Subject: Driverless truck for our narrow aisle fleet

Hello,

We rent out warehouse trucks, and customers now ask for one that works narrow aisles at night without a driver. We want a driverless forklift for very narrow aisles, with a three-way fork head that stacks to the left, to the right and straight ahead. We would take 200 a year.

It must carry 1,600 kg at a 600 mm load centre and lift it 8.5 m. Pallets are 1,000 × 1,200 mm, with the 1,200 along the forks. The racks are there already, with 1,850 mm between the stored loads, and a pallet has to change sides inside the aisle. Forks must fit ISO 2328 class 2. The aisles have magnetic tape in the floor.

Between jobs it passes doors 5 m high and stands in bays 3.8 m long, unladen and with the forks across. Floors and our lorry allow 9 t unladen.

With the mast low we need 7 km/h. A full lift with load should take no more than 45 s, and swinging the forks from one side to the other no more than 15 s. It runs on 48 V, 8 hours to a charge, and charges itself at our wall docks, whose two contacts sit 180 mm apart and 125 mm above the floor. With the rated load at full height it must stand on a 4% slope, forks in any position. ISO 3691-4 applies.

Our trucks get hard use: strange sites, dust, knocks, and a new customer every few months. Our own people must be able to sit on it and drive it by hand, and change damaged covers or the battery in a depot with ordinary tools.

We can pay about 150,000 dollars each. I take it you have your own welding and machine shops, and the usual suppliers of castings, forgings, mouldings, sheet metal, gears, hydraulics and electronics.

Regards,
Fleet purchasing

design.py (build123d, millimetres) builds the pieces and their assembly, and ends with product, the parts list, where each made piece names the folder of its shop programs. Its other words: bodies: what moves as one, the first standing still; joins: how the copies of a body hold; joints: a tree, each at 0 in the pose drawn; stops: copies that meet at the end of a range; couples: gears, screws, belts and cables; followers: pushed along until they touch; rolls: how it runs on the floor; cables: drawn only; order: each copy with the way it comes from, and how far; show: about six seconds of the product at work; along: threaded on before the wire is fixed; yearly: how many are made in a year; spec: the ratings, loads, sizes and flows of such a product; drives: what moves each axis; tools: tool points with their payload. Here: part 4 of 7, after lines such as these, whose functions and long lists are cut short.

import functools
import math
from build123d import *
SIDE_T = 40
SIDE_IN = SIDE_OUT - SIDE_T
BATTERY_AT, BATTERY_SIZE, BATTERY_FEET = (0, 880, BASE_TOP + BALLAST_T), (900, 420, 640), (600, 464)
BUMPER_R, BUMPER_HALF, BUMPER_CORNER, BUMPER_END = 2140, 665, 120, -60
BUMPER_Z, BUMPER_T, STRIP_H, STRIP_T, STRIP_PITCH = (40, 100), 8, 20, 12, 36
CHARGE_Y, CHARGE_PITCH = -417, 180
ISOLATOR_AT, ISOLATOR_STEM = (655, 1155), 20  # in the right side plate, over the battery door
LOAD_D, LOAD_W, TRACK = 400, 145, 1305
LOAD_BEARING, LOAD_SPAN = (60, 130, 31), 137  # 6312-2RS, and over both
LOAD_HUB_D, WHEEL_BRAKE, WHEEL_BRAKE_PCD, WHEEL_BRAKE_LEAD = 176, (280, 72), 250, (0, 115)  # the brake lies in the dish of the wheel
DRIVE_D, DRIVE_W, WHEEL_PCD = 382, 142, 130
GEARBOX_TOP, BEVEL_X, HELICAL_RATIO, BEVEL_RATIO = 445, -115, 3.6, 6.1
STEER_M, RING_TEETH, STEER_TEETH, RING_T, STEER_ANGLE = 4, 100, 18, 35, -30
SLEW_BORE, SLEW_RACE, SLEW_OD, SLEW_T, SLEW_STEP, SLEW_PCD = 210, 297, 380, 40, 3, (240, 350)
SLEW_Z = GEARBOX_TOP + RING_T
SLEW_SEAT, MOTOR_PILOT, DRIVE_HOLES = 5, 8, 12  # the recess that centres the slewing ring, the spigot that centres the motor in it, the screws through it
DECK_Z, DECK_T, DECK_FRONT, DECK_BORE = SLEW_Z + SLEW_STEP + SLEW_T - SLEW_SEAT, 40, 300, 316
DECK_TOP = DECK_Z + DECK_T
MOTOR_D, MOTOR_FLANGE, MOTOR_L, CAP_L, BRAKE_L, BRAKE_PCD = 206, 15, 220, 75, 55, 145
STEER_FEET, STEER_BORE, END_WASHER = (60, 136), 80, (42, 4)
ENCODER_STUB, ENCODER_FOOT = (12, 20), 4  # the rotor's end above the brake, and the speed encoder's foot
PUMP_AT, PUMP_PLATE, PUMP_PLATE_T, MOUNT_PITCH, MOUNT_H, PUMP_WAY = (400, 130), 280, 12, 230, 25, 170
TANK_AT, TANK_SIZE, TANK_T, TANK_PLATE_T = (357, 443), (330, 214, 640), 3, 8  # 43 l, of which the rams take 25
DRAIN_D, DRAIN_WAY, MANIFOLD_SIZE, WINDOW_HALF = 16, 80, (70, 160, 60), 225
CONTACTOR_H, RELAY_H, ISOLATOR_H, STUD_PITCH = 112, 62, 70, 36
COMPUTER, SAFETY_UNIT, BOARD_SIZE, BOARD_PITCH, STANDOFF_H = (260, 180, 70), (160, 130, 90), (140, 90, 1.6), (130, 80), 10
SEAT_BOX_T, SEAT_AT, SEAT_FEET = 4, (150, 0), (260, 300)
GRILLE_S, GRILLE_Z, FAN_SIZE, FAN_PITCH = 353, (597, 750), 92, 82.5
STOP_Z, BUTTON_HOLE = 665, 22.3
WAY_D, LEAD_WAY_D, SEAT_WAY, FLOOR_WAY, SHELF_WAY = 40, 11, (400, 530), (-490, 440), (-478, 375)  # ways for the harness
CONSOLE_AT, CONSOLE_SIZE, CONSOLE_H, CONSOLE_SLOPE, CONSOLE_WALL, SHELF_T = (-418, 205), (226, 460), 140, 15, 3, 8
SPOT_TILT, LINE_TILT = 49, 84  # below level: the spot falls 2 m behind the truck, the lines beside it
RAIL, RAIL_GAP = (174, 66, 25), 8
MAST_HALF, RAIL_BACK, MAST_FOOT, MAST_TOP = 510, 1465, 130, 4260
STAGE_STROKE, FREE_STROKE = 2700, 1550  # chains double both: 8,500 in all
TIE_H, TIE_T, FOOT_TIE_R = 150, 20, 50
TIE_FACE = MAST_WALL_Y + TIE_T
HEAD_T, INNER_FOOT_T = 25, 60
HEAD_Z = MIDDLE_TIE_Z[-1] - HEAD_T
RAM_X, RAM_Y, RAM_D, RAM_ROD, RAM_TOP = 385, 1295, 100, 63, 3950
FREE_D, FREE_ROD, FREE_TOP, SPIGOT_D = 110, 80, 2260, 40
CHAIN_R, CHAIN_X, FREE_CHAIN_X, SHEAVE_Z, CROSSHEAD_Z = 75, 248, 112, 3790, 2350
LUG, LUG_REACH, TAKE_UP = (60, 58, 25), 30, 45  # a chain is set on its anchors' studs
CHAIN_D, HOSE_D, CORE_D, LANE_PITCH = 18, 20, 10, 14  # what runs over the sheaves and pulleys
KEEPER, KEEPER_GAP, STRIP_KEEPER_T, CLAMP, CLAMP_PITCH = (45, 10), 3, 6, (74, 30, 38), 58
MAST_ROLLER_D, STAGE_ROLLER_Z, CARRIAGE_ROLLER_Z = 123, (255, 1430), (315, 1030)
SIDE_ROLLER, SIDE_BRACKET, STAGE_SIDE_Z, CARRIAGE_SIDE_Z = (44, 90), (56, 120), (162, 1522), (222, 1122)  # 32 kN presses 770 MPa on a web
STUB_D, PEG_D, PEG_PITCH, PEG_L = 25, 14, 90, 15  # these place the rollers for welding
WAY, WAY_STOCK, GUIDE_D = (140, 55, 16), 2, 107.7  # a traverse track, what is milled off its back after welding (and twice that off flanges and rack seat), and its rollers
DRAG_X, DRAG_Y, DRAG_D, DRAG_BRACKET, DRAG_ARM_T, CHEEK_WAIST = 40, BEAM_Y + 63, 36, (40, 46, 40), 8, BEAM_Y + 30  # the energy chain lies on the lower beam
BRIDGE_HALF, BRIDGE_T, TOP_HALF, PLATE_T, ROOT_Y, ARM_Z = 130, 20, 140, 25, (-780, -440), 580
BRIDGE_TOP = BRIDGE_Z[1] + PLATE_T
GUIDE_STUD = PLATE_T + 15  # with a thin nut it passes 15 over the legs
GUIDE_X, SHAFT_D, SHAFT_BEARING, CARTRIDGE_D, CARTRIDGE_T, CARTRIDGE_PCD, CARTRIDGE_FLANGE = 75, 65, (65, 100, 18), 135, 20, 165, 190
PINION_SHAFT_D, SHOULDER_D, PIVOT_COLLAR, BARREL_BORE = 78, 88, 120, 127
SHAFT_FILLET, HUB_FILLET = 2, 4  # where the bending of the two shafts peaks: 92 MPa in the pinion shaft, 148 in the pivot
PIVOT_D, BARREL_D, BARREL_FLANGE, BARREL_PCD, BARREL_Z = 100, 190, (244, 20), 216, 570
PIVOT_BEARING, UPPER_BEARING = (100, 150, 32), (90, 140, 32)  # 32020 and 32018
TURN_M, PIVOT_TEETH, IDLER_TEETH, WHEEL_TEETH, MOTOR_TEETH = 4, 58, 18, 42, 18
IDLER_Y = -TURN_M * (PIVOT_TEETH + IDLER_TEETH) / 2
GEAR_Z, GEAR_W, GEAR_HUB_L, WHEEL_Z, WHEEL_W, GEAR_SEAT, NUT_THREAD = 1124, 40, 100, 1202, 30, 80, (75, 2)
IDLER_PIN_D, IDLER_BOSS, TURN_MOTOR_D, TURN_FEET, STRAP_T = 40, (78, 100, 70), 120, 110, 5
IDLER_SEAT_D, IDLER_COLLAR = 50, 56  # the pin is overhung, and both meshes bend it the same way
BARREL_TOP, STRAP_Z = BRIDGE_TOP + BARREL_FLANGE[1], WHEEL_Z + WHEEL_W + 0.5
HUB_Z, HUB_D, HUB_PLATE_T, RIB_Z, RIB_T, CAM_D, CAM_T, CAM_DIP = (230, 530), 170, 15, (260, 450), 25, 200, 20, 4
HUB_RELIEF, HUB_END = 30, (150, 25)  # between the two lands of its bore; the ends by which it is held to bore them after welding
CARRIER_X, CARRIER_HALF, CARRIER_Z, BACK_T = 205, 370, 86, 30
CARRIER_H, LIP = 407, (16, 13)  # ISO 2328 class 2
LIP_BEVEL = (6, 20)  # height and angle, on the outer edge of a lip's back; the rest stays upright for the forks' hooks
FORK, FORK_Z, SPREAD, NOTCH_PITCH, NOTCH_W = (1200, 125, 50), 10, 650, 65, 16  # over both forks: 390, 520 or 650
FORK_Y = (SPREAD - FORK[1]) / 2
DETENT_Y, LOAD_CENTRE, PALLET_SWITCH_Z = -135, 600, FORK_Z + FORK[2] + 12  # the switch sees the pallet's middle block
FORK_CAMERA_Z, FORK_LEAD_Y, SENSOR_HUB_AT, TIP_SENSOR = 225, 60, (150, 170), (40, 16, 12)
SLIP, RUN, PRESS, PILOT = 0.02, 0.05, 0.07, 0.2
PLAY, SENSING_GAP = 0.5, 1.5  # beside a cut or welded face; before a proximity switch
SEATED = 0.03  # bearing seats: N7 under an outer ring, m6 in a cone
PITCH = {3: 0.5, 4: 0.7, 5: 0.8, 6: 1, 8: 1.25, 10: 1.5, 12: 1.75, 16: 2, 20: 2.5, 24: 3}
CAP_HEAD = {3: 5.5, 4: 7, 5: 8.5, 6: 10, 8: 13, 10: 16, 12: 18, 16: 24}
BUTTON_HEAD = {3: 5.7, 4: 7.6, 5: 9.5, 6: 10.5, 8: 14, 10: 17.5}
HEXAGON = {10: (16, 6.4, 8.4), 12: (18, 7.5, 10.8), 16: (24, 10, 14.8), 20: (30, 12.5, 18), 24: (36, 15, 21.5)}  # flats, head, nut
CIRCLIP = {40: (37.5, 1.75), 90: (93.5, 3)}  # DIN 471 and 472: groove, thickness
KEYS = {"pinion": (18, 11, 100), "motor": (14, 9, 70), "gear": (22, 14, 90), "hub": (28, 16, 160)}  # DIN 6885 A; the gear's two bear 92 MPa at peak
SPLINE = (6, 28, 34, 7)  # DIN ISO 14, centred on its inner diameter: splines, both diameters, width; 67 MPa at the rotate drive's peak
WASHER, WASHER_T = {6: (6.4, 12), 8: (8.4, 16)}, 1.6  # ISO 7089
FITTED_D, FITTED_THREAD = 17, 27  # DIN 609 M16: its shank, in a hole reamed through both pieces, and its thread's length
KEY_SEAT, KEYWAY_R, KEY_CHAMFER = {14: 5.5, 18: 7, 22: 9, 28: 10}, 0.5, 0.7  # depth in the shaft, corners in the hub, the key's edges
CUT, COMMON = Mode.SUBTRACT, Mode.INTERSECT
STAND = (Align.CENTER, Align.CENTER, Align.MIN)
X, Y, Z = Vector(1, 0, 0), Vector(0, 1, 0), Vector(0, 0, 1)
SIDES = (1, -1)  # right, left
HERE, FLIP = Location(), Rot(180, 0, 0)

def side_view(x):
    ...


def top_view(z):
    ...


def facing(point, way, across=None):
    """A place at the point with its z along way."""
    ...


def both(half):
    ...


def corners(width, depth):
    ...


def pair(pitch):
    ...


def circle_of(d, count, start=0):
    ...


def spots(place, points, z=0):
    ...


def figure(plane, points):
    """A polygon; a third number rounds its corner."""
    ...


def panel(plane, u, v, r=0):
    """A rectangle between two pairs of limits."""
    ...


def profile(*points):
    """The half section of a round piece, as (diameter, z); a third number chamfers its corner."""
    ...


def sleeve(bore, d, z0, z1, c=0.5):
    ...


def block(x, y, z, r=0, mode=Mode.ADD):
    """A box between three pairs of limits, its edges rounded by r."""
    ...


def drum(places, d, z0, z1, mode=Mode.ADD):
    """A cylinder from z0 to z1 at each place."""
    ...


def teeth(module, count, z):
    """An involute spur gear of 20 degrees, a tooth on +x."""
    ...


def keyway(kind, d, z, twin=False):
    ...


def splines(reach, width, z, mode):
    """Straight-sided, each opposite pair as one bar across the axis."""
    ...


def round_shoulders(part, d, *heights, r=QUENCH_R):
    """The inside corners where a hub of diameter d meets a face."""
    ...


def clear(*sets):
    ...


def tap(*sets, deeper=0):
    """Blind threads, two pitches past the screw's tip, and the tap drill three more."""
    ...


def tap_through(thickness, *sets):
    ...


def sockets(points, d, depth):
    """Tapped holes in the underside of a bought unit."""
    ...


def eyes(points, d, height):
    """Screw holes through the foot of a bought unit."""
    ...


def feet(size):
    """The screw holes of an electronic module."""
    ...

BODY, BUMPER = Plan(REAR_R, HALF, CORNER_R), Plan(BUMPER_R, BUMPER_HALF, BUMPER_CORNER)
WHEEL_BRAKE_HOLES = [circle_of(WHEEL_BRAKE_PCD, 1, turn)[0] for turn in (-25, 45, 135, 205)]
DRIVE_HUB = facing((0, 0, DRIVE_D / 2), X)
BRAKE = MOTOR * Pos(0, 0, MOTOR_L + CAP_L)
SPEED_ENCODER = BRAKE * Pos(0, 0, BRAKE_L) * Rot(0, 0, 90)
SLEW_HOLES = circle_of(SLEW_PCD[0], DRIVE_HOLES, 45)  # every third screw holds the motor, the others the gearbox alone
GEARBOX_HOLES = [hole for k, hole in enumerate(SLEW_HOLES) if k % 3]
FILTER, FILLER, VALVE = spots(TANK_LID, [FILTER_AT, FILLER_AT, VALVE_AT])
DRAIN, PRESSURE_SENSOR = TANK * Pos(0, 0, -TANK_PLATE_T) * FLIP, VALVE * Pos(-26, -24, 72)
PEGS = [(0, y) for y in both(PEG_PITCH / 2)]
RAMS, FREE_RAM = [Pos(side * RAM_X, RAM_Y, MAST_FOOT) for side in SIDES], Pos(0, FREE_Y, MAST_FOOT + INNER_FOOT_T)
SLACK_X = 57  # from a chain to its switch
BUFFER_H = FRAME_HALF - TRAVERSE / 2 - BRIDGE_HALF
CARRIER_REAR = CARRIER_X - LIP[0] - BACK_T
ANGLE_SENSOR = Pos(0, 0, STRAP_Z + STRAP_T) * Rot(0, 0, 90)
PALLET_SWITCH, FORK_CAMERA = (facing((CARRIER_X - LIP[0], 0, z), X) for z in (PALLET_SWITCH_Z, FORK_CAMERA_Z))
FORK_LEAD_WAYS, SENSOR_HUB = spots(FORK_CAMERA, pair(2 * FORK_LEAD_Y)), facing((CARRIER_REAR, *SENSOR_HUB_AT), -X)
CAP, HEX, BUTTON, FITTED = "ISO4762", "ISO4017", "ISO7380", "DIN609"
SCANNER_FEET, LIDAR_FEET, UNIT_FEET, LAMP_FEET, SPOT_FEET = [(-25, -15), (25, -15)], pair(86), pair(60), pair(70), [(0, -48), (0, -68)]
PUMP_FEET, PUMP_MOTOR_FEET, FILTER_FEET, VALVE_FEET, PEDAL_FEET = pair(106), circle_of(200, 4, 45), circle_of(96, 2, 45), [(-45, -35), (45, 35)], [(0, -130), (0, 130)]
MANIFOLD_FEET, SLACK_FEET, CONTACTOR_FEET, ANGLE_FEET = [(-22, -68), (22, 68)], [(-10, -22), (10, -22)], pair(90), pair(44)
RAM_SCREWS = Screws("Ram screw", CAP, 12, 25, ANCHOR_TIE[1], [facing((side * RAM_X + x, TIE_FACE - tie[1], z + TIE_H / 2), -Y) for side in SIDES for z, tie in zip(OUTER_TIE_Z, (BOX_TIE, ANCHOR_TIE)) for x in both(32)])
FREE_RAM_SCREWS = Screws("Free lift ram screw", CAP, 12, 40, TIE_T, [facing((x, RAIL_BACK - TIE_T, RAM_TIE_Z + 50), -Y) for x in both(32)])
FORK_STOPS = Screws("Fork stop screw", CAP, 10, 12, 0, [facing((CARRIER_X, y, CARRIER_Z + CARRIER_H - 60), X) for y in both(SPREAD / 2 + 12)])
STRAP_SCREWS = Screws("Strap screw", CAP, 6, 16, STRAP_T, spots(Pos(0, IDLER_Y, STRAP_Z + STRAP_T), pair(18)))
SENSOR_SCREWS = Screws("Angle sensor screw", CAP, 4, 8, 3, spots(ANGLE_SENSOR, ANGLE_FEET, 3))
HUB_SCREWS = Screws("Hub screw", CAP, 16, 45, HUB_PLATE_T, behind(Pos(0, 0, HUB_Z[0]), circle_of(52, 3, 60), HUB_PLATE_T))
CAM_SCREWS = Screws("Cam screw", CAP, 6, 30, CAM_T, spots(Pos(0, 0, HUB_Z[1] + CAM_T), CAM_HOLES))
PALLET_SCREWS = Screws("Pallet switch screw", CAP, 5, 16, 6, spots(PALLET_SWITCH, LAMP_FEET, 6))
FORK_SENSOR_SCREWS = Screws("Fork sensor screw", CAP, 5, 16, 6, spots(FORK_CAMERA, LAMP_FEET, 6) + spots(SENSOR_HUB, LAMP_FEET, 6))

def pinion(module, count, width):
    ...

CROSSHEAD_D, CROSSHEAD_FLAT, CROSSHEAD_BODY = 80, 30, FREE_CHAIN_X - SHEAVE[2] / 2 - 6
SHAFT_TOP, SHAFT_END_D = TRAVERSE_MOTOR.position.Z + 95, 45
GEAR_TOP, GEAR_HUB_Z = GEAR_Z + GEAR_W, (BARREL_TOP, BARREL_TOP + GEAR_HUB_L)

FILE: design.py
def make_pivot_gear():
    hub, (low, high) = 108, GEAR_HUB_Z
    with BuildPart() as part:
        drum(HERE, hub, low, high)
        extrude(teeth(TURN_M, PIVOT_TEETH, GEAR_Z), GEAR_W)
        round_shoulders(part, hub, GEAR_Z, GEAR_TOP)
        revolve(profile((0, low), (GEAR_SEAT + 1, low), (GEAR_SEAT, low + 0.5), (GEAR_SEAT, high - 0.5), (GEAR_SEAT + 1, high), (0, high)), Axis.Z, mode=CUT)
        keyway("gear", GEAR_SEAT, GEAR_HUB_Z, twin=True)
    return part.part


IDLER_Z, BUSH = (GEAR_Z - 2, WHEEL_Z + WHEEL_W), (IDLER_PIN_D + 4, 40)
SMALL_GEAR_Z = (IDLER_Z[0], GEAR_TOP + 2)


def make_stepped_idler():
    neck = 58  # lets the hob run out
    with BuildPart() as part:
        extrude(teeth(TURN_M, IDLER_TEETH, IDLER_Z[0]), SMALL_GEAR_Z[1] - IDLER_Z[0])
        drum(HERE, neck, GEAR_Z, WHEEL_Z)
        extrude(teeth(TURN_M, WHEEL_TEETH, WHEEL_Z), WHEEL_W)
        round_shoulders(part, neck, SMALL_GEAR_Z[1], WHEEL_Z)
        drum(HERE, BUSH[0], *IDLER_Z, CUT)
    return part.part


def make_idler_pin():
    foot, seat, journal = BRIDGE_TOP - IDLER_BOSS[1], IDLER_SEAT_D + PRESS, IDLER_PIN_D - RUN
    with BuildPart() as part:
        revolve(profile((0, foot), (seat, foot, 1), (seat, BRIDGE_TOP), (IDLER_COLLAR, BRIDGE_TOP), (IDLER_COLLAR, IDLER_Z[0]), (journal, IDLER_Z[0]), (journal, STRAP_Z, 0.5), (0, STRAP_Z)), Axis.Z)
        round_shoulders(part, journal, IDLER_Z[0], r=SHAFT_FILLET)
        drum(spots(Pos(0, 0, STRAP_Z), pair(18)), 6, 0, -13, CUT)
        drum(spots(Pos(0, 0, STRAP_Z), pair(18)), 6 - PITCH[6], 0, -16, CUT)
    return part.part


def make_rotate_pinion():
    return pinion(TURN_M, MOTOR_TEETH, WHEEL_W)


def make_sensor_strap():
    with BuildPart() as part:
        extrude(panel(top_view(STRAP_Z), both(25), (IDLER_Y - 25, 35), 20), STRAP_T)
        drum(ANGLE_SENSOR, 26, 0, -STRAP_T, CUT)  # the sensor's nose
        clear(STRAP_SCREWS)
        tap_through(STRAP_T, SENSOR_SCREWS)
    return part.part


# ======== Carrier


def make_carrier_hub():
    (low, high), band, a, b = HUB_Z, HUB_D + 4, RIB_Z[0] + RIB_T, RIB_Z[1]  # the ribs stop on the band's shoulders
    end, grip = HUB_END
    with BuildPart() as part:
        revolve(profile((PIVOT_D, low, 1), (end, low, 1), (end, low + grip), (HUB_D, low + grip, 1), (HUB_D, a), (band, a), (band, b), (HUB_D, b),
                        (HUB_D, high - grip, 1), (end, high - grip), (end, high, 1), (PIVOT_D, high, HUB_FILLET + 0.5)), Axis.Z)
        drum(Pos(0, 0, (low + high) / 2), PIVOT_D + 1, *both(HUB_RELIEF / 2), CUT)
        keyway("hub", PIVOT_D, HUB_Z)
        tap(CAM_SCREWS)
    return part.part


def make_hub_plate():
    with BuildPart() as part:
        drum(HERE, 140, HUB_Z[0] - HUB_PLATE_T, HUB_Z[0])
        clear(HUB_SCREWS)
    return part.part


def make_carrier_rib():
    front, back = CARRIER_REAR, -HUB_D / 2 - 30
    with BuildPart() as part:
        extrude(figure(Plane.XY, [(front, -280), (front, 280), (front - 25, 280), (back, 80, 90), (back, -80, 90), (front - 25, -280)]), RIB_T)
        drum(HERE, HUB_D + PLAY, 0, RIB_T, CUT)
    return part.part


def make_carrier_back():
    """A tongue brings the pallet switch down to the blades."""
    half, low, high, tongue = CARRIER_HALF - 10, CARRIER_Z + LIP[1], CARRIER_Z + CARRIER_H - LIP[1], PALLET_SWITCH_Z - 17
    right = [(52, tongue, 8), (52, low, 8), (half, low, 15), (half, high, 15)]
    with BuildPart() as part:
        extrude(figure(side_view(CARRIER_REAR), right + [(-y, z, r) for y, z, r in right[::-1]]), BACK_T)
        drum([PALLET_SWITCH, FORK_CAMERA, *FORK_LEAD_WAYS], LEAD_WAY_D, 0, -BACK_T, CUT)
        tap(PALLET_SCREWS, FORK_SENSOR_SCREWS)
    return part.part


def make_carrier_face():
    """Its upper and lower edges are the lips of an ISO 2328 class 2 carriage, bevelled at the back."""
    x, top = CARRIER_X - LIP[0], CARRIER_Z + CARRIER_H
    with BuildPart() as part:
        extrude(panel(side_view(x), both(CARRIER_HALF), (CARRIER_Z, top), 8), LIP[0])
        with BuildSketch(side_view(x)):
            with Locations(*[(side * (FORK_Y - k * NOTCH_PITCH), top) for side in SIDES for k in range(3)]):
                RectangleRounded(NOTCH_W, 2 * LIP[1], 2)  # for the forks' locking pins
            with Locations((0, top - CARRIER_H / 2)):
                RectangleRounded(2 * CARRIER_HALF - 200, CARRIER_H - 220, 40)
        extrude(amount=LIP[0], mode=CUT)
        height, lean = LIP_BEVEL[0] + 1, math.tan(math.radians(LIP_BEVEL[1]))
        for edge, way in ((CARRIER_Z, 1), (top, -1)):
            extrude(figure(Plane.XZ, [(x - lean, edge + way * height), (x + height * lean, edge - way), (x - lean, edge - way)]), CARRIER_HALF + 1, both=True, mode=CUT)
        tap_through(LIP[0], FORK_STOPS)
    return part.part


def make_detent_cam():
    with BuildPart() as part:
        drum(HERE, CAM_D, HUB_Z[1], HUB_Z[1] + CAM_T)
        drum(HERE, PIVOT_COLLAR + 2, HUB_Z[1], HUB_Z[1] + CAM_T, CUT)
        drum([Pos(0, side * (CAM_D / 2 - CAM_DIP + 30), HUB_Z[1]) for side in SIDES], 60, 0, CAM_T, CUT)  # a dip at each end position
        clear(CAM_SCREWS)
    return part.part


# ======== Bought: fasteners and bearings


def hexagon(flats, z0, z1, mode=Mode.ADD):
    with BuildSketch(top_view(z0)) as sketch:
        RegularPolygon(flats / 2, 6, major_radius=False)
    extrude(sketch.sketch, z1 - z0, mode=mode)


@functools.cache
def make_screw(kind, d, length):
    shank = [(0, -length), (d, -length, 0.1 * d), (d, 0)]
    with BuildPart() as part:
        if kind == FITTED:
            shank[-1:] = [(d, FITTED_THREAD - length), (FITTED_D - SLIP, FITTED_THREAD - length), (FITTED_D - SLIP, 0)]
        if kind in (HEX, FITTED):
            revolve(profile(*shank, (0, 0)), Axis.Z)
            hexagon(HEXAGON[d][0], 0, HEXAGON[d][1])
        elif kind == CAP:
            revolve(profile(*shank, (CAP_HEAD[d], 0), (CAP_HEAD[d], d, 0.1 * d), (0, d)), Axis.Z)
            hexagon(0.8 * d, 0.45 * d, d, CUT)
        else:
            revolve(profile(*shank, (BUTTON_HEAD[d], 0), (BUTTON_HEAD[d], 0.1 * d), (0.8 * BUTTON_HEAD[d], 0.38 * d), (0.8 * d, 0.55 * d), (0, 0.55 * d)), Axis.Z)
            hexagon(0.6 * d, 0.2 * d, d, CUT)
    return part.part


def make_nut(d, thin=False):
    height = d / 2 if thin else HEXAGON[d][2]
    with BuildPart() as part:
        hexagon(HEXAGON[d][0], 0, height)
        drum(HERE, d, 0, height, CUT)
    return part.part


def make_dowel(d, length):
    with BuildPart() as part:
        revolve(profile((0, 0), (d, 0, d / 10), (d, length, d / 10), (0, length)), Axis.Z)
    return part.part


def make_grease_nipple():
    with BuildPart() as part:
        revolve(profile((0, -5.5), (6, -5.5, 0.6), (6, 3), (4.9, 4.4), (4.9, 5.8), (6.5, 6.8), (6.5, 7.9), (3.2, 10.5), (0, 10.5)), Axis.Z)
        hexagon(7, 0, 3)
    return part.part


def make_washer(d):
    with BuildPart() as part:
        drum(HERE, WASHER[d][1], 0, WASHER_T)
        drum(HERE, WASHER[d][0], 0, WASHER_T, CUT)
    return part.part


def make_cable_bush(hole, bore, length):
    with BuildPart() as part:
        revolve(profile((bore, 2, 0.5), (bore, -length, 0.3), (hole, -length, 0.6), (hole, 0), (hole + 6, 0), (hole + 6, 2, 0.5)), Axis.Z)
    return part.part


def make_drain_plug():
    with BuildPart() as part:
        revolve(profile((0, -12), (DRAIN_D, -12, 1), (DRAIN_D, 0), (21, 0), (21, 3), (0, 3)), Axis.Z)
        hexagon(17, 3, 9)
    return part.part


def make_slotted_nut(d, outside, height):
    with BuildPart() as part:
        revolve(profile((d, 0), (outside, 0), (outside, height, height / 5), (d, height)), Axis.Z)
        with PolarLocations(outside / 2, 4):
            Box(outside / 13, outside / 11, height, align=STAND, mode=CUT)
    return part.part


def make_circlip(d):
    """On a shaft, or in a bore where its groove is wider than d."""
    bottom, thickness = CIRCLIP[d]
    inner, outer = (bottom, bottom + 11) if bottom < d else (bottom - 12, bottom)
    with BuildPart() as part:
        drum(HERE, outer, 0, thickness)
        drum(HERE, inner, 0, thickness, CUT)
        block((0, outer), both(d / 14), (0, thickness), mode=CUT)
    return part.part


def make_key(kind):
    width, height, length = KEYS[kind]
    with BuildPart() as part:
        with BuildSketch():
            SlotOverall(length, width)
        extrude(amount=height)
        chamfer(part.faces().sort_by(Axis.Z)[0].edges() + part.faces().sort_by(Axis.Z)[-1].edges(), KEY_CHAMFER)
    return part.part


def make_inner_ring(bore, outside, width):
    race, ball = (bore + outside) / 2, 0.3 * (outside - bore)
    with BuildPart() as part:  # the row of balls or rollers is drawn as a ridge
        revolve(profile((bore, 0, 0.5), (race - ball / 2, 0), (race - ball / 2, width / 2 - ball / 3), (race + ball - 0.06, width / 2), (race - ball / 2, width / 2 + ball / 3), (race - ball / 2, width), (bore, width, 0.5)), Axis.Z)
    return part.part


def make_outer_ring(bore, outside, width):
    race, ball = (bore + outside) / 2, 0.3 * (outside - bore)
    lip = race - ball / 2 + 0.06
    with BuildPart() as part:  # with its two seals
        revolve(profile((lip, 1), (race + ball / 2, 1), (race + ball / 2, 0), (outside, 0, 0.5), (outside, width, 0.5), (race + ball / 2, width), (race + ball / 2, width - 1), (lip, width - 1),
                        (lip, width / 2 + ball / 3 + 0.03), (race + ball + 0.06, width / 2), (lip, width / 2 - ball / 3 - 0.03)), Axis.Z)
    return part.part


def make_floating_ring(inner):
    """A ring of the upper shaft bearing: the inner one has no ribs, so the shaft finds its own length."""
    bore, outside, width = SHAFT_BEARING
    race = bore + 0.3 * (outside - bore)
    with BuildPart() as part:  # the rollers are drawn with the outer ring
        revolve(sleeve(bore, race, 0, width) if inner else profile((race + 0.06, 2), (SHOULDER_D, 2), (SHOULDER_D, 0), (outside, 0, 0.5), (outside, width, 0.5), (SHOULDER_D, width), (SHOULDER_D, width - 2), (race + 0.06, width - 2)), Axis.Z)
    return part.part


def make_taper_cone(bore, outside, width):
    with BuildPart() as part:
        revolve(profile((bore, 0, SHAFT_FILLET + 0.5), (bore + 20, 0), (bore + 20, 5), (outside - 10, 5), (outside - 6.6, 9), (outside - 16.6, 29), (bore + 10, 29), (bore + 10, width), (bore, width)), Axis.Z)
    return part.part


def make_taper_cup(_, outside, width):
    with BuildPart() as part:
        revolve(profile((outside - 6, 8), (outside, 8), (outside, width, 1), (outside - 18, width)), Axis.Z)
    return part.part


def make_shaft_seal():
    lip, outside = PIVOT_COLLAR, PIVOT_BEARING[1]
    with BuildPart() as part:
        revolve(profile((lip + 3, 0), (outside, 0, 1), (outside, 12), (outside - 6, 12), (outside - 6, 3), (lip + 8, 3), (lip + 8, 10), (lip + 3, 10), (lip, 8), (lip + 3, 4)), Axis.Z)
    return part.part


def make_bush():
    with BuildPart() as part:
        revolve(sleeve(IDLER_PIN_D, BUSH[0], 0, BUSH[1], 0.3), Axis.Z)
    return part.part


def roller(d, channel, *stud):
    """A ring that runs between a channel's flanges."""
    web = RAIL_GAP + channel[1] - channel[2]
    revolve(profile(*stud, (60, 0), (60, RAIL_GAP + 2), (d, RAIL_GAP + 2, 2), (d, web - 3, 2), (0, web - 3)), Axis.Z)


def make_mast_roller():
    with BuildPart() as part:
        roller(MAST_ROLLER_D, RAIL, (0, -PEG_L), (STUB_D - PILOT, -PEG_L, 1.5), (STUB_D - PILOT, 0))
    return part.part


def make_side_roller():
    """An eccentric pin sets it against the rail's web."""
    (d, length), (height, width), web = SIDE_ROLLER, SIDE_BRACKET, RAIL_GAP + RAIL[1] - RAIL[2]
    axis = facing((0, 0, web - 0.1 - d / 2), Y)
    with BuildPart() as part:
        block(both(height / 2), both(width / 2), (0, d))
        block(both(d / 2 + PLAY), both(length / 2 + PLAY), (4, d), mode=CUT)
        drum(axis, d, *both(length / 2))
        drum(axis, 22, *both(width / 2))
        drum(spots(HERE, PEGS), PEG_D - PILOT, -PEG_L, 0)
    return part.part


def make_guide_roller():
    with BuildPart() as part:
        roller(GUIDE_D, WAY, (0, -GUIDE_STUD), (24, -GUIDE_STUD, 2), (24, 0))
    return part.part


ANCHOR_STUD, ANCHOR_TOP = (-LUG[2] - 26 - TAKE_UP, TAKE_UP), TAKE_UP + 70


def make_chain_anchor():
    with BuildPart() as part:
        drum(HERE, 20, *ANCHOR_STUD)
        block(both(24), both(14), (TAKE_UP, ANCHOR_TOP), 4)
        with Locations((0, 0, ANCHOR_TOP - 35)), GridLocations(14, 0, 3, 1):
            Box(7, 30, 40, align=STAND, mode=CUT)
        drum(facing((0, 0, ANCHOR_TOP - 16), X), 9, *both(27))
    return part.part


def make_clamp(d, height, lanes):
    """Two halves that the screws draw onto the lines, drawn as one."""
    with BuildPart() as part:
        block(both(CLAMP[0] / 2), both(CLAMP[1] / 2), (0, CLAMP[2]), 2)
        drum([facing((x, 0, height), Y) for x in lanes], d, *both(CLAMP[1]), CUT)
        eyes(pair(CLAMP_PITCH), 6, CLAMP[2])
    return part.part


def make_energy_chain_bracket():
    length, width, height = DRAG_BRACKET
    with BuildPart() as part:
        block(both(length / 2), both(width / 2), (0, height))
        block((3 - length / 2, length), both(width / 2 - 3), (3, height), mode=CUT)
        block(both(length), both(width / 2 - 5), (height / 2 - 6, height / 2 + 13), mode=CUT)
        eyes(pair(16), 5, 3)
    return part.part


def make_chain_switch():
    """Its sprung lever rests on the taut chain."""
    rest = facing((0, 150, LUG_REACH - CHAIN_D / 2 - 9.1), X)
    with BuildPart() as part:
        block(both(17), (-35, 45), (0, 34), 3)
        block((8, 14), (40, 150), (6, 18))
        drum(rest, 12, 8, SLACK_X)
        drum(rest, 18, SLACK_X - 12, SLACK_X + 12)
        eyes(SLACK_FEET, 5, 34)
    return part.part


def make_rubber_mount():
    with BuildPart() as part:
        revolve(profile((0, -18), (8, -18, 0.8), (8, 0), (40, 0), (40, 3), (34, MOUNT_H / 2), (40, MOUNT_H - 3), (40, MOUNT_H), (8, MOUNT_H), (8, MOUNT_H - 11), (0, MOUNT_H - 11)), Axis.Z)
    return part.part


def make_buffer():
    with BuildPart() as part:
        revolve(profile((0, -13), (8, -13, 0.8), (8, 0), (40, 0), (40, BUFFER_H, 2), (0, BUFFER_H)), Axis.Z)
    return part.part


def make_standoff():
    with BuildPart() as part:
        hexagon(5.5, 0, STANDOFF_H)
        drum(HERE, 3, -5, 0)
        drum(HERE, 3, STANDOFF_H - 6, STANDOFF_H, CUT)
    return part.part


# ======== Bought: wheels, drives and hydraulics

TYRE_T = 36


def make_tyre(d, width):
    a, b = d / 2 - TYRE_T, d / 2
    with BuildPart() as part:
        revolve(figure(Plane.XZ, [(a, -width / 2), (b, 6 - width / 2, 8), (b, width / 2 - 6, 8), (a, width / 2)]), Axis.Z)
    return part.part


def make_load_wheel_centre():
    rim, w, seat, width = LOAD_D - 2 * TYRE_T, LOAD_W / 2, LOAD_BEARING[1] - SEATED, LOAD_BEARING[2]
    half = [(110, LOAD_SPAN / 2 - width), (seat, LOAD_SPAN / 2 - width), (seat, w, 1), (LOAD_HUB_D, w, 1), (LOAD_HUB_D, 14), (rim - 40, 14), (rim - 30, w), (rim, w)]
    with BuildPart() as part:
        revolve(profile(*half, *[(p[0], -p[1], *p[2:]) for p in half[::-1]]), Axis.Z)
    return part.part


DISC_PACK = (226, 42, 62)  # its outside, and its place in the brake


def make_wheel_brake():
    d, low, high = DISC_PACK
    with BuildPart() as part:
        revolve(sleeve(LOAD_HUB_D + 4, WHEEL_BRAKE[0], 0, WHEEL_BRAKE[1], 2), Axis.Z)
        drum(HERE, d + 4, low - 0.1, high + 0.1, CUT)
        sockets(WHEEL_BRAKE_HOLES, 10, 20)
    return part.part


def make_wheel_brake_discs():
    with BuildPart() as part:
        revolve(sleeve(LOAD_HUB_D, *DISC_PACK), Axis.Z)
    return part.part


def make_drive_rim():
    rim, w = DRIVE_D - 2 * TYRE_T, DRIVE_W / 2
    with BuildPart() as part:
        revolve(profile((80, 10), (rim - 20, 10), (rim - 20, -w), (rim, -w), (rim, w), (rim - 20, w), (rim - 20, 22), (80, 22)), Axis.Z)
        eyes(circle_of(WHEEL_PCD, 6), 16, 22)
    return part.part


BEVEL = Pos(BEVEL_X, 0, 0)
HELICAL_Z = (DRIVE_D + 13, DRIVE_D + 33)


def make_gearbox_case():
    floor = DRIVE_D + 6
    with BuildPart() as part:
        drum(HERE, 290, floor, GEARBOX_TOP)
        drum(BEVEL, 210, floor, GEARBOX_TOP)
        drum(HERE, SLEW_BORE - RUN, GEARBOX_TOP, SLEW_Z + 20)
        block((-190, -82), both(65), (DRIVE_D / 2, floor + 20), 15)
        revolve(Plane(DRIVE_HUB) * profile((0, -206), (224, -206, 16), (224, -80, 4), (140, -80), (120, -12), (0, -12)), Axis(DRIVE_HUB.position, X))
        drum(HERE, 56.1, HELICAL_Z[0] - 0.1, SLEW_Z + 20, CUT)
        drum(BEVEL, 186, HELICAL_Z[0] - 0.1, HELICAL_Z[1] + 0.1, CUT)
        drum(BEVEL, 40.1, DRIVE_D / 2, HELICAL_Z[0], CUT)
        drum(DRIVE_HUB, 200, -170.1, -86, CUT)
        drum(DRIVE_HUB, 60.1, -190, 0, CUT)
        drum(spots(HERE, SLEW_HOLES), 12, GEARBOX_TOP - 24, GEARBOX_TOP, CUT)
    return part.part

def make_gearbox_input():
    top = SLEW_Z + 20
    with BuildPart() as part:
        revolve(profile((0, HELICAL_Z[0]), (50, HELICAL_Z[0]), (50, HELICAL_Z[1] + 3), (56, HELICAL_Z[1] + 3), (56, top), (25, top), (25, top - 32), (0, top - 32)), Axis.Z)
    return part.part


def make_gearbox_bevel_shaft():
    z = DRIVE_D / 2
    with BuildPart() as part:
        revolve(profile((0, z + 55), (36, z + 55), (56, z + 88), (56, z + 93), (40, z + 93), (40, HELICAL_Z[0]), (179, HELICAL_Z[0]), (179, HELICAL_Z[1]), (0, HELICAL_Z[1])), Axis.Z)
    return part.part


def make_gearbox_output():
    with BuildPart() as part:
        revolve(profile((0, -188), (60, -188), (60, -170), (190, -170), (190, -143.5), (176, -143.5), (110, -133.5), (60, -133.5), (60, -11.9), (170, -11.9), (170, 10), (79.9, 10), (79.9, 22, 1), (0, 22)), Axis.Z)
        drum(spots(HERE, circle_of(WHEEL_PCD, 6)), 16, -12, 10, CUT)
    return part.part


def make_slewing_inner_ring():
    race, z = SLEW_RACE - 0.5, (SLEW_T + SLEW_STEP) / 2
    with BuildPart() as part:
        revolve(profile((SLEW_BORE, 0, 1), (race, 0), (race, z - 11), (race + 22.3, z), (race, z + 11), (race, SLEW_T), (SLEW_BORE, SLEW_T, 1)), Axis.Z)
        eyes(SLEW_HOLES, 12, SLEW_T)
    return part.part


def make_slewing_outer_ring():
    race, z, top = SLEW_RACE - 0.4, (SLEW_T + SLEW_STEP) / 2, SLEW_T + SLEW_STEP
    with BuildPart() as part:
        revolve(profile((race, SLEW_STEP), (SLEW_OD, SLEW_STEP, 2), (SLEW_OD, top, 2), (race, top), (race, z + 11.03), (race + 22.4, z), (race, z - 11.03)), Axis.Z)
        sockets(circle_of(SLEW_PCD[1], 12, 15), 12, top)
    return part.part


def vented_cap(d, z0, z1):
    revolve(profile((0, z0), (d, z0), (d, z1, 4), (0, z1)), Axis.Z)
    with Locations((0, 0, z0 + 14)), PolarLocations(d / 2, 20):
        Box(20, d / 16, z1 - z0 - 30, align=STAND, mode=CUT)


def make_traction_stator():
    with BuildPart() as part:
        drum(HERE, 280, 0, MOTOR_FLANGE)
        revolve(profile((0, -MOTOR_PILOT), (SLEW_BORE - RUN, -MOTOR_PILOT, 1.5), (SLEW_BORE - RUN, 0), (0, 0)), Axis.Z)
        drum(HERE, MOTOR_D - 6, 0, MOTOR_L)
        drum(spots(HERE, circle_of(MOTOR_D - 4, 4, 45)), 8, 0, MOTOR_L)  # tie rods
        block((90, 146), both(30), (130, 200), 4)  # terminals
        drum(HERE, 121, 30, MOTOR_L - 20, CUT)
        drum(HERE, 35.1, -MOTOR_PILOT, MOTOR_L, CUT)
        eyes(SLEW_HOLES[::3], 12, MOTOR_FLANGE)
        drum(spots(HERE, GEARBOX_HOLES), 20, 0, MOTOR_FLANGE, CUT)  # over the heads of the gearbox's screws
    return part.part


def make_traction_cap():
    with BuildPart() as part:
        vented_cap(MOTOR_D, MOTOR_L, MOTOR_L + CAP_L)
        drum(HERE, 35.1, MOTOR_L, MOTOR_L + CAP_L, CUT)
        drum(spots(HERE, circle_of(BRAKE_PCD, 3, 60)), 8, MOTOR_L + CAP_L - 20, MOTOR_L + CAP_L, CUT)
    return part.part


def make_traction_rotor():
    top, stub, end = MOTOR_L + CAP_L, ENCODER_STUB[0], MOTOR_L + CAP_L + BRAKE_L + ENCODER_STUB[1]
    with BuildPart() as part:
        revolve(profile((0, -50), (25, -50, 1), (25, -19), (35, -19), (35, 30.1), (120, 30.1), (120, MOTOR_L - 20.1), (35, MOTOR_L - 20.1), (35, top), (25, top), (25, top + 30, 1),
                        (stub, top + 30), (stub, end, 1), (0, end)), Axis.Z)
    return part.part


ENCODER_HOLES = spots(BRAKE.inverse() * SPEED_ENCODER, LAMP_FEET)


def make_brake():
    with BuildPart() as part:
        revolve(profile((40, 0), (165, 0), (165, 6), (158, 6), (158, 20), (165, 20), (165, BRAKE_L, 2), (40, BRAKE_L), (40, 18), (124, 18), (124, 6), (40, 6)), Axis.Z)
        eyes(circle_of(BRAKE_PCD, 3, 60), 8, BRAKE_L)
        drum(ENCODER_HOLES, 5, 0, -12, CUT)
    return part.part


def make_speed_encoder():
    """Its hollow shaft is clamped on the rotor's end and turns with it; it is drawn with the case."""
    with BuildPart() as part:
        extrude(panel(Plane.XY, both(44), both(15), 6), ENCODER_FOOT)
        revolve(profile((0, 0), (58, 0), (58, 36, 2), (0, 36)), Axis.Z)
        drum(HERE, ENCODER_STUB[0] + 0.1, 0, ENCODER_STUB[1] + 2, CUT)
        eyes(LAMP_FEET, 5, ENCODER_FOOT)
    return part.part


def make_brake_disc():
    with BuildPart() as part:
        revolve(profile((25, 0), (38, 0), (38, 6.1), (120, 6.1), (120, 17.9), (38, 17.9), (38, 28), (25, 28)), Axis.Z)
    return part.part


def make_steering_motor():
    nose = SLEW_Z - DECK_TOP + 3
    with BuildPart() as part:
        extrude(panel(Plane.XY, both(55), both(80), 20), 12)
        revolve(profile((0, nose), (60, nose, 2), (60, -DECK_T), (STEER_BORE - RUN, -DECK_T, 1.5), (STEER_BORE - RUN, 0), (104, 0), (104, 105), (110, 105), (110, 230), (0, 230)), Axis.Z)
        vented_cap(110, 230, 290)
        drum(HERE, 40.1, nose, 40, CUT)
        drum(HERE, 70, 20, 40, CUT)
        eyes(corners(*STEER_FEET), 8, 12)
    return part.part


def splined_end(z):
    splines(SPLINE[2] / 2 - 0.3, SPLINE[3] - SLIP, z, Mode.ADD)
    drum(HERE, SPLINE[1] - SLIP, *z)


def make_steering_shaft():
    z = DECK_TOP - GEARBOX_TOP
    with BuildPart() as part:
        revolve(profile((0, RING_T), (44, RING_T), (44, RING_T + 2.5), (40, RING_T + 2.5), (40, z + 20.1), (69, z + 20.1), (69, z + 39.9), (0, z + 39.9)), Axis.Z)
        splined_end((0.5, RING_T))
        drum(HERE, 8, 0, 21, CUT)
    return part.part


def make_pump_motor():
    with BuildPart() as part:
        drum(HERE, 240, 0, 25)
        drum(HERE, 226, 0, 270)
        drum(spots(HERE, circle_of(230, 4, 45)), 9, 0, 270)
        block((-150, -100), both(40), (170, 250), 4)
        sockets(PUMP_MOTOR_FEET + PUMP_FEET, 10, 22)
        drum(HERE, 82.6, 0, 7, CUT)  # SAE A pilot
    return part.part


def make_pump_motor_cap():
    with BuildPart() as part:
        vented_cap(240, 270, 355)
    return part.part


def make_gear_pump():
    with BuildPart() as part:
        extrude(figure(Plane.XY, [(80, 0, 16), (0, 60, 45), (-80, 0, 16), (0, -60, 45)]), -14)
        drum(HERE, 82.5, 0, 6)  # SAE A pilot
        block(both(42), both(50), (-135, -8), 10)
        drum(HERE, 52, -150, -130)  # suction port
        drum(facing((0, 0, -105), -Y), 40, 0, 66)  # pressure port
        eyes(PUMP_FEET, 10, -14)
    return part.part


def make_return_filter():
    with BuildPart() as part:
        revolve(profile((0, 30 - TANK_SIZE[2]), (32, 30 - TANK_SIZE[2]), (32, -220), (64, -220, 4), (64, 0), (114, 0), (114, 12), (76, 12), (76, 55), (80, 55), (80, 72, 8), (0, 72)), Axis.Z)
        drum(facing((0, 0, 34), -X), 28, 0, 52)
        eyes(FILTER_FEET, 8, 12)
    return part.part


def make_filler_cap():
    with BuildPart() as part:
        revolve(profile((0, -160), (5, -160), (5, -12), (24, -12, 1), (24, 0), (34, 0), (34, 22), (48, 22), (48, 48, 4), (0, 48)), Axis.Z)
    return part.part


def make_valve_block():
    with BuildPart() as part:
        block(both(55), both(45), (0, 72), 2)
        drum(spots(HERE, [(-22, 18), (18, -18)]), 36, 72, 130)  # the holding and the lowering coil
        drum(Pos(16, 24), 18, 72, 100)  # lowers the forks without power
        drum(VALVE.inverse() * PRESSURE_SENSOR, 12, 0, -14, CUT)
        eyes(VALVE_FEET, 8, 72)
    return part.part


def make_pressure_sensor():
    with BuildPart() as part:
        drum(HERE, 12, -12, 0)
        hexagon(19, 0, 10)
        drum(HERE, 19, 10, 55)
    return part.part


def make_lift_manifold():
    with BuildPart() as part:
        block(both(MANIFOLD_SIZE[0] / 2), both(MANIFOLD_SIZE[1] / 2), (0, MANIFOLD_SIZE[2]), 2)
        eyes(MANIFOLD_FEET, 8, MANIFOLD_SIZE[2])
    return part.part


GLAND_L, COLLAR_L = 60, 40


def ram_barrel(d, rod, length, stroke, port):
    revolve(profile((0, -18), (SPIGOT_D, -18, 1), (SPIGOT_D, 0), (d, 0, 2), (d, length, 3), (0, length)), Axis.Z)
    drum(facing((0, 0, port), X), 32, *both(d / 2 + 16))
    drum(HERE, rod + 0.1, length - GLAND_L, length, CUT)
    drum(HERE, d - 18, length - GLAND_L - stroke - COLLAR_L, length - GLAND_L, CUT)


def ram_rod(d, rod, length, stroke, shoulder, stud):
    z = length - GLAND_L - stroke
    revolve(profile((0, z - COLLAR_L), (d - 18.1, z - COLLAR_L), (d - 18.1, z), (rod, z), (rod, shoulder, 2), (24, shoulder), (24, shoulder + stud, 2), (0, shoulder + stud),
                    (0, shoulder - 40), (rod - 20, shoulder - 40), (rod - 20, z), (0, z)), Axis.Z)


RAM_SIZES, FREE_SIZES = (RAM_D, RAM_ROD, RAM_TOP - MAST_FOOT, STAGE_STROKE), (FREE_D, FREE_ROD, FREE_TOP - MAST_FOOT - INNER_FOOT_T, FREE_STROKE)
RAM_HOLES = [RAMS[0].inverse() * Pos(0, TIE_FACE - place.position.Y, 0) * place * FLIP for place in RAM_SCREWS.places[:4]]
FREE_HOLES = [FREE_RAM.inverse() * place * Pos(0, 0, -TIE_T) * FLIP for place in FREE_RAM_SCREWS.places]
RAM_PORT, FREE_PORT = 320, 250


def make_lift_ram_barrel():
    with BuildPart() as part:
        for hole in RAM_HOLES[::2]:
            block(both(45), (hole.position.Y, -20), (hole.position.Z - 30, hole.position.Z + 30))
        drum(HERE, RAM_D - 20, 0, RAM_SIZES[2], CUT)
        ram_barrel(*RAM_SIZES, RAM_PORT)
        drum(RAM_HOLES, 12, 0, 19, CUT)
    return part.part


def make_lift_ram_rod():
    with BuildPart() as part:
        ram_rod(*RAM_SIZES, HEAD_Z - MAST_FOOT, HEAD_T + 26)
    return part.part


def make_free_lift_barrel():
    hole = FREE_HOLES[0].position
    with BuildPart() as part:
        block(both(45), (hole.Y, -30), (hole.Z - 30, hole.Z + 30))
        ram_barrel(*FREE_SIZES, FREE_PORT)
        drum(FREE_HOLES, 12, 0, 24, CUT)
    return part.part


def make_free_lift_rod():
    with BuildPart() as part:
        ram_rod(*FREE_SIZES, CROSSHEAD_Z - CROSSHEAD_FLAT - MAST_FOOT - INNER_FOOT_T, 2 * CROSSHEAD_FLAT + STRIP_KEEPER_T + 26)
    return part.part


def make_traverse_motor():
    along = facing((0, 0, 68), Y)
    with BuildPart() as part:
        drum(HERE, CARTRIDGE_FLANGE, 0, 12)
        revolve(profile((0, 0), (130, 0), (130, 125, 8), (0, 125)), Axis.Z)
        drum(along, 70, 0, 80)
        drum(along, 100, 80, 230)
        drum(along, 88, 230, 270)  # brake and encoder
        drum(HERE, 65.1, 0, 112, CUT)
        drum(HERE, 110, 50, 80, CUT)
        eyes(circle_of(CARTRIDGE_PCD, 4, 45), 10, 12)
    return part.part


def make_traverse_sleeve():
    with BuildPart() as part:
        revolve(profile((SHAFT_END_D + 0.03, 2, 1), (65, 2), (65, 50.1), (109, 50.1), (109, 79.9), (65, 79.9), (65, 110), (SHAFT_END_D + 0.03, 110)), Axis.Z)
        keyway("motor", SHAFT_END_D, (0, 110))
    return part.part


def make_rotate_motor():
    nose, d = WHEEL_Z - BRIDGE_TOP - 3, TURN_MOTOR_D - 0.06
    with BuildPart() as part:
        extrude(panel(Plane.XY, both(70), both(70), 14), 15)
        revolve(profile((0, -350), (90, -350, 4), (90, -300), (110, -300), (110, -130), (d, -130, 2), (d, 0), (84, 15), (70, nose, 2), (0, nose)), Axis.Z)
        drum(HERE, 36.1, -40, nose, CUT)
        drum(HERE, 90, -40, -15, CUT)
        eyes(corners(TURN_FEET, TURN_FEET), 10, 15)
    return part.part


def make_rotate_shaft():
    z, top = BRIDGE_TOP - WHEEL_Z, WHEEL_W - 0.5
    with BuildPart() as part:
        revolve(profile((0, z - 39.9), (89, z - 39.9), (89, z - 15.1), (36, z - 15.1), (36, -2.5), (44, -2.5), (44, 0), (0, 0)), Axis.Z)
        splined_end((0, top))
        drum(HERE, 8, top, top - 21, CUT)
    return part.part


DETENT_TIP = -DETENT_Y - CAM_D / 2 + CAM_DIP


def make_detent_body():
    with BuildPart() as part:
        hexagon(30, -34, -PLATE_T + 10)
        drum(HERE, 24, -34, 26)
        drum(HERE, 14.1, 0, 26, CUT)
        drum(HERE, 18, -CAM_DIP - 9, 0, CUT)
    return part.part


def make_detent_pin():
    with BuildPart() as part:
        drum(HERE, 17.9, -8, 0)
        drum(HERE, 14, 0, DETENT_TIP - 7.05)
        with Locations((0, 0, DETENT_TIP - 7.05)):
            Sphere(7)
    return part.part


def make_fork():
    """ISO 2328 class 2A hooks."""
    (length, width, t), low = FORK, CARRIER_Z - FORK_Z
    top, lip, back = low + CARRIER_H, -LIP[0] - 0.5, -LIP[0] - 15
    with BuildPart() as part:
        extrude(figure(Plane.XZ, [(0, 0, 45), (t + length / 2, 0), (t + length, t - 16), (t + length, t - 4), (t + length - 60, t), (t, t, 25), (t, top + 45, 15), (back, top + 45, 15), (back, top - 12), (lip, top - 12), (lip, top), (0, top),
                                  (0, low - 0.5), (lip, low - 0.5), (lip, low + 12), (back, low + 12), (back, low - 28, 10), (0, low - 28)]), width / 2, both=True)
        fillet(part.edges().filter_by(lambda e: abs(e.center().X - t - length) < 0.01 and abs(e.length - 12) < 0.01), 40)
        drum(Pos(-LIP[0] / 2, 0), NOTCH_W - 0.4, top, top + 45, CUT)
        block((t + length - TIP_SENSOR[0], t + length), both(TIP_SENSOR[1] / 2), (0, t), mode=CUT)  # the groove for the sensor's lead is left out
    return part.part


def make_fork_tip_sensor():
    tip, top = FORK[0] + FORK[2], FORK[2] - 4
    with BuildPart() as part:
        block((tip - TIP_SENSOR[0], tip - 4), both(TIP_SENSOR[1] / 2), (top - TIP_SENSOR[2], top))
    return part.part


def make_fork_pin():
    top = CARRIER_Z - FORK_Z + CARRIER_H
    with BuildPart() as part:
        revolve(profile((0, top - 10), (NOTCH_W - 0.4, top - 10, 1), (NOTCH_W - 0.4, top + 45), (26, top + 45), (26, top + 60, 3), (0, top + 60)), Axis.Z)
    return part.part


# ======== Bought: electrics, sensors, lamps and the cab's fittings


def make_battery():
    x, y, top = BATTERY_SIZE[0] / 2, BATTERY_SIZE[1] / 2, BATTERY_SIZE[2]
    with BuildPart() as part:
        block(both(BATTERY_FEET[0] / 2 + 40), both(BATTERY_FEET[1] / 2 + 20), (0, 10))
        block(both(x), both(y), (0, top), 6)
        block((10, 110), (-150, -40), (top - 5, top + 45), 4)  # plug
        for side in SIDES:
            block((side * (x - 50), side * (x - 40)), both(40), (top - 5, top + 60), 3)
        drum(facing((0, 0, top + 32), X), 30, *both(x), CUT)  # lifting eyes
        eyes(corners(*BATTERY_FEET), 16, 10)
    return part.part


def make_module(size, d=5, studs=0, plugs=1 / 3):
    """A sealed electronic unit on a foot plate, with its power studs and a row of plugs that takes a share of its width."""
    x, y, top = size[0] / 2, size[1] / 2, size[2]
    with BuildPart() as part:
        extrude(panel(Plane.XY, both(x), both(y), 5), 8)
        block(both(x - 17), both(y - 3), (2, top - 12), 5)
        block(both(x * plugs), (10 - y, 32 - y), (top - 16, top), 2)
        if studs:
            drum([Pos((k - (studs - 1) / 2) * 30, y - 30) for k in range(studs)], 16, top - 16, top)
        eyes(feet(size), d, 8)
    return part.part


def footed(half, depth, holes):
    extrude(panel(Plane.XY, both(half), both(depth), 4), 8)
    eyes(holes, 5, 8)


def two_pole(depth, height):
    """A switch's case, with a stud for each end of its contact."""
    footed(55, depth + 1, CONTACTOR_FEET)
    block(both(34), both(depth), (2, height - 17), 6)
    drum(spots(HERE, pair(STUD_PITCH)), 14, height - 22, height)


def make_contactor():
    with BuildPart() as part:
        two_pole(34, CONTACTOR_H)
    return part.part


def make_key_relay():
    with BuildPart() as part:
        two_pole(20, RELAY_H)
    return part.part


def make_isolator():
    with BuildPart() as part:
        two_pole(34, ISOLATOR_H)
        drum(HERE, ISOLATOR_STEM, -SIDE_T - 14, 0)
    return part.part


def make_isolator_handle():
    with BuildPart() as part:
        revolve(profile((0, 1), (64, 1), (64, 8, 2), (36, 8), (36, 20, 2), (0, 20)), Axis.Z)
        block(both(38), both(8), (10, 34), 4)
        drum(HERE, ISOLATOR_STEM, 0, 14, CUT)
        drum(facing((28, 0, 24), Y), 7, *both(8), CUT)  # for a padlock
    return part.part


def make_fuse():
    with BuildPart() as part:
        footed(70, 22, pair(120))
        block(both(50), both(20), (2, 30), 3)
        drum(spots(HERE, pair(62)), 14, 28, 50)
    return part.part


def make_tape_reader():
    with BuildPart() as part:
        block(both(92), both(24), (0, 30), 3)
        eyes(pair(160), 6, 30)
    return part.part


def make_proximity_switch(reach):
    with BuildPart() as part:
        drum(HERE, 12, -reach, 25)
        hexagon(17, 0, 4)
    return part.part


def make_scanner_base():
    with BuildPart() as part:
        extrude(panel(Plane.XY, both(48), both(48), 30), 12)
        revolve(profile((0, 0), (96, 0), (96, 30, 3), (70, 30), (92, 78), (0, 78)), Axis.Z)  # the window flares
        sockets(SCANNER_FEET, 6, 11)
    return part.part


def make_scanner_top():
    with BuildPart() as part:
        revolve(profile((0, 78), (100, 78), (100, 122, 8), (0, 122)), Axis.Z)
    return part.part


def make_charging_block():
    with BuildPart() as part:
        block(both(130), both(17), (0, 22), 3)
        for x, _ in pair(CHARGE_PITCH):
            block((x - 36, x + 36), both(17), (0, 50), 5)
        sockets(pair(CHARGE_PITCH), 6, 11)
    return part.part


def make_charging_plate():
    with BuildPart() as part:
        block(both(22), (-20, -17), (16, 36))
    return part.part


def make_contact_strip():
    with BuildPart() as part:
        extrude(BUMPER.band(*both(BUMPER.at_side(BUMPER_END)), -STRIP_T, 0, 0), STRIP_H)
        fillet([e for e in part.edges() if e.center().Z in (0, STRIP_H) and e.length > STRIP_T + 1 and e.distance_to(Compound(list(BUMPER.edges(-1000, 1000, 0))).moved(Pos(0, 0, e.center().Z))) > STRIP_T - 1], 7)
    return part.part


def make_fan():
    with BuildPart() as part:
        extrude(panel(Plane.XY, both(FAN_SIZE / 2), both(FAN_SIZE / 2), 5), 25)
        drum(HERE, FAN_SIZE - 4, 0, 25, CUT)
        drum(HERE, 34, 2, 25)
        with Locations((0, 0, 23.5)), PolarLocations(30, 4, 45):
            Box(32, 4, 3)
        with Locations((0, 0, 11)), PolarLocations(28, 7):
            Box(27, 19, 1.5, rotation=(40, 0, 0))
        sockets(corners(FAN_PITCH, FAN_PITCH), 4, 25)
    return part.part


def make_seat_base():
    with BuildPart() as part:
        for y in both(SEAT_FEET[1] / 2):
            block((-190, 170), (y - 18, y + 18), (0, 34), 3)
        block((-205, 200), both(200), (26, 46), 6)
        block((-250, -200), (-190, -160), (24, 50), 10)  # the slide's lever
        sockets(corners(*SEAT_FEET), 8, 16)
    return part.part


def make_seat_cushion():
    with BuildPart() as part:
        extrude(figure(Plane.XZ, [(-215, 46, 25), (215, 46, 25), (245, 250, 300), (305, 560, 45), (215, 580, 45), (150, 330, 400), (140, 125, 40), (-215, 150, 50)]), 235, both=True)
        fillet([e for face in part.faces().filter_by(Axis.Y) for e in face.edges()], 22)
        knob = facing((-215, -150, 95), -X)  # sets the suspension to the driver's weight
        drum(knob, 16, -5, 25)
        drum(knob, 45, 25, 50)
    return part.part


def make_belt_buckle():
    with BuildPart() as part:
        block((150, 178), (-257, -235), (430, 520), 5)
        block((160, 238), (-239, -235), (440, 465))
    return part.part


def make_shoulder_pad():
    with BuildPart() as part:
        extrude(figure(side_view(SIDE_IN), [(-40, 1120, 40), (440, 1120, 40), (440, 1380, 90), (-40, 1410, 60)]), -85)
        fillet(part.faces().sort_by(Axis.X)[0].edges(), 35)
    return part.part


def make_pedals():
    with BuildPart() as part:
        extrude(figure(Plane.XZ, [(-110, 0), (110, 0), (110, 10), (-110, 135, 10)]), 170, both=True)
        with Locations(Pos(0, 0, 72) * Rot(0, 30, 0)), GridLocations(0, 115, 1, 3):
            Box(190, 75, 24, align=STAND)
        sockets(PEDAL_FEET, 6, 14)
    return part.part


def stem():
    """M22 x 1.5 through the panel, and the contacts behind it."""
    drum(HERE, 22, -14, 0)
    block(both(7), both(8), (-46, -14))


def make_stop_plate():
    with BuildPart() as part:
        drum(HERE, 70, 0, 2)
        drum(HERE, BUTTON_HOLE, 0, 2, CUT)
    return part.part


def make_stop_button():
    with BuildPart() as part:
        stem()
        revolve(figure(Plane.XZ, [(0, 0), (11, 0), (11, 2), (15, 2), (15, 13), (11, 13), (11, 22), (20, 24), (20, 36, 7), (0, 39)]), Axis.Z)
    return part.part


def make_key_switch():
    with BuildPart() as part:
        stem()
        drum(HERE, 29.5, 0, 14)
        block(both(11), both(1.5), (13, 40), 1)
    return part.part


def make_status_lamp():
    with BuildPart() as part:
        stem()
        revolve(profile((0, 0), (29.5, 0), (29.5, 14, 4), (0, 14)), Axis.Z)
    return part.part


def make_antenna():
    with BuildPart() as part:
        stem()
        revolve(figure(Plane.XZ, [(0, 0), (32, 0), (30, 36, 12), (0, 36)]), Axis.Z)
    return part.part


def make_joystick():
    with BuildPart() as part:
        stem()
        revolve(profile((0, 0), (52, 0), (52, 6), (16, 36), (16, 50), (34, 62), (34, 105, 8), (0, 105)), Axis.Z)
    return part.part


def make_display():
    with BuildPart() as part:
        stem()
        drum(HERE, 40, 0, 130)
        with Locations(Pos(0, 0, 120) * Rot(0, -CONSOLE_SLOPE, 0)):
            add(Solid.make_box(44, 220, 170, Plane((-22, -110, 0))))
        fillet(part.edges().filter_by(lambda e: abs(e.length - 44) < 0.01), 12)
    return part.part


def make_steering_wheel():
    with BuildPart() as part:
        stem()
        revolve(profile((0, 0), (90, 0), (84, 35), (50, 45), (60, 85, 5), (0, 85)), Axis.Z)
        with Locations((0, 0, 78)):
            Torus(92, 14)
            with PolarLocations(55, 3, 60):
                Box(70, 26, 12)
        drum(Pos(-70, 0), 16, 78, 105)
        with Locations((-70, 0, 118)):
            Sphere(22)
    return part.part


def make_lamp(width, height, depth):
    """A lamp or sensor on a foot whose screws lie LAMP_FEET apart."""
    with BuildPart() as part:
        extrude(panel(Plane.XY, both(44), both(min(height / 2, 20)), 6), 6)
        block(both(width / 2), both(height / 2), (1, depth), 5)
        eyes(LAMP_FEET, 5, 6)
    return part.part


def swivel_lamp(size, reach, tilt):
    """A head that is clamped to its stalk, looking down by tilt."""
    block(both(14), both(12), (2, reach))
    with Locations(Pos(0, 0, reach) * Rot(tilt, 0, 0)):
        block(*[both(side / 2) for side in size], 8)


def make_spot_lamp():
    with BuildPart() as part:
        extrude(panel(Plane.XY, both(18), (SPOT_FEET[1][1] - 9, 20), 6), 6)
        swivel_lamp((110, 48, 60), 60, SPOT_TILT)
        eyes(SPOT_FEET, 5, 6)
    return part.part
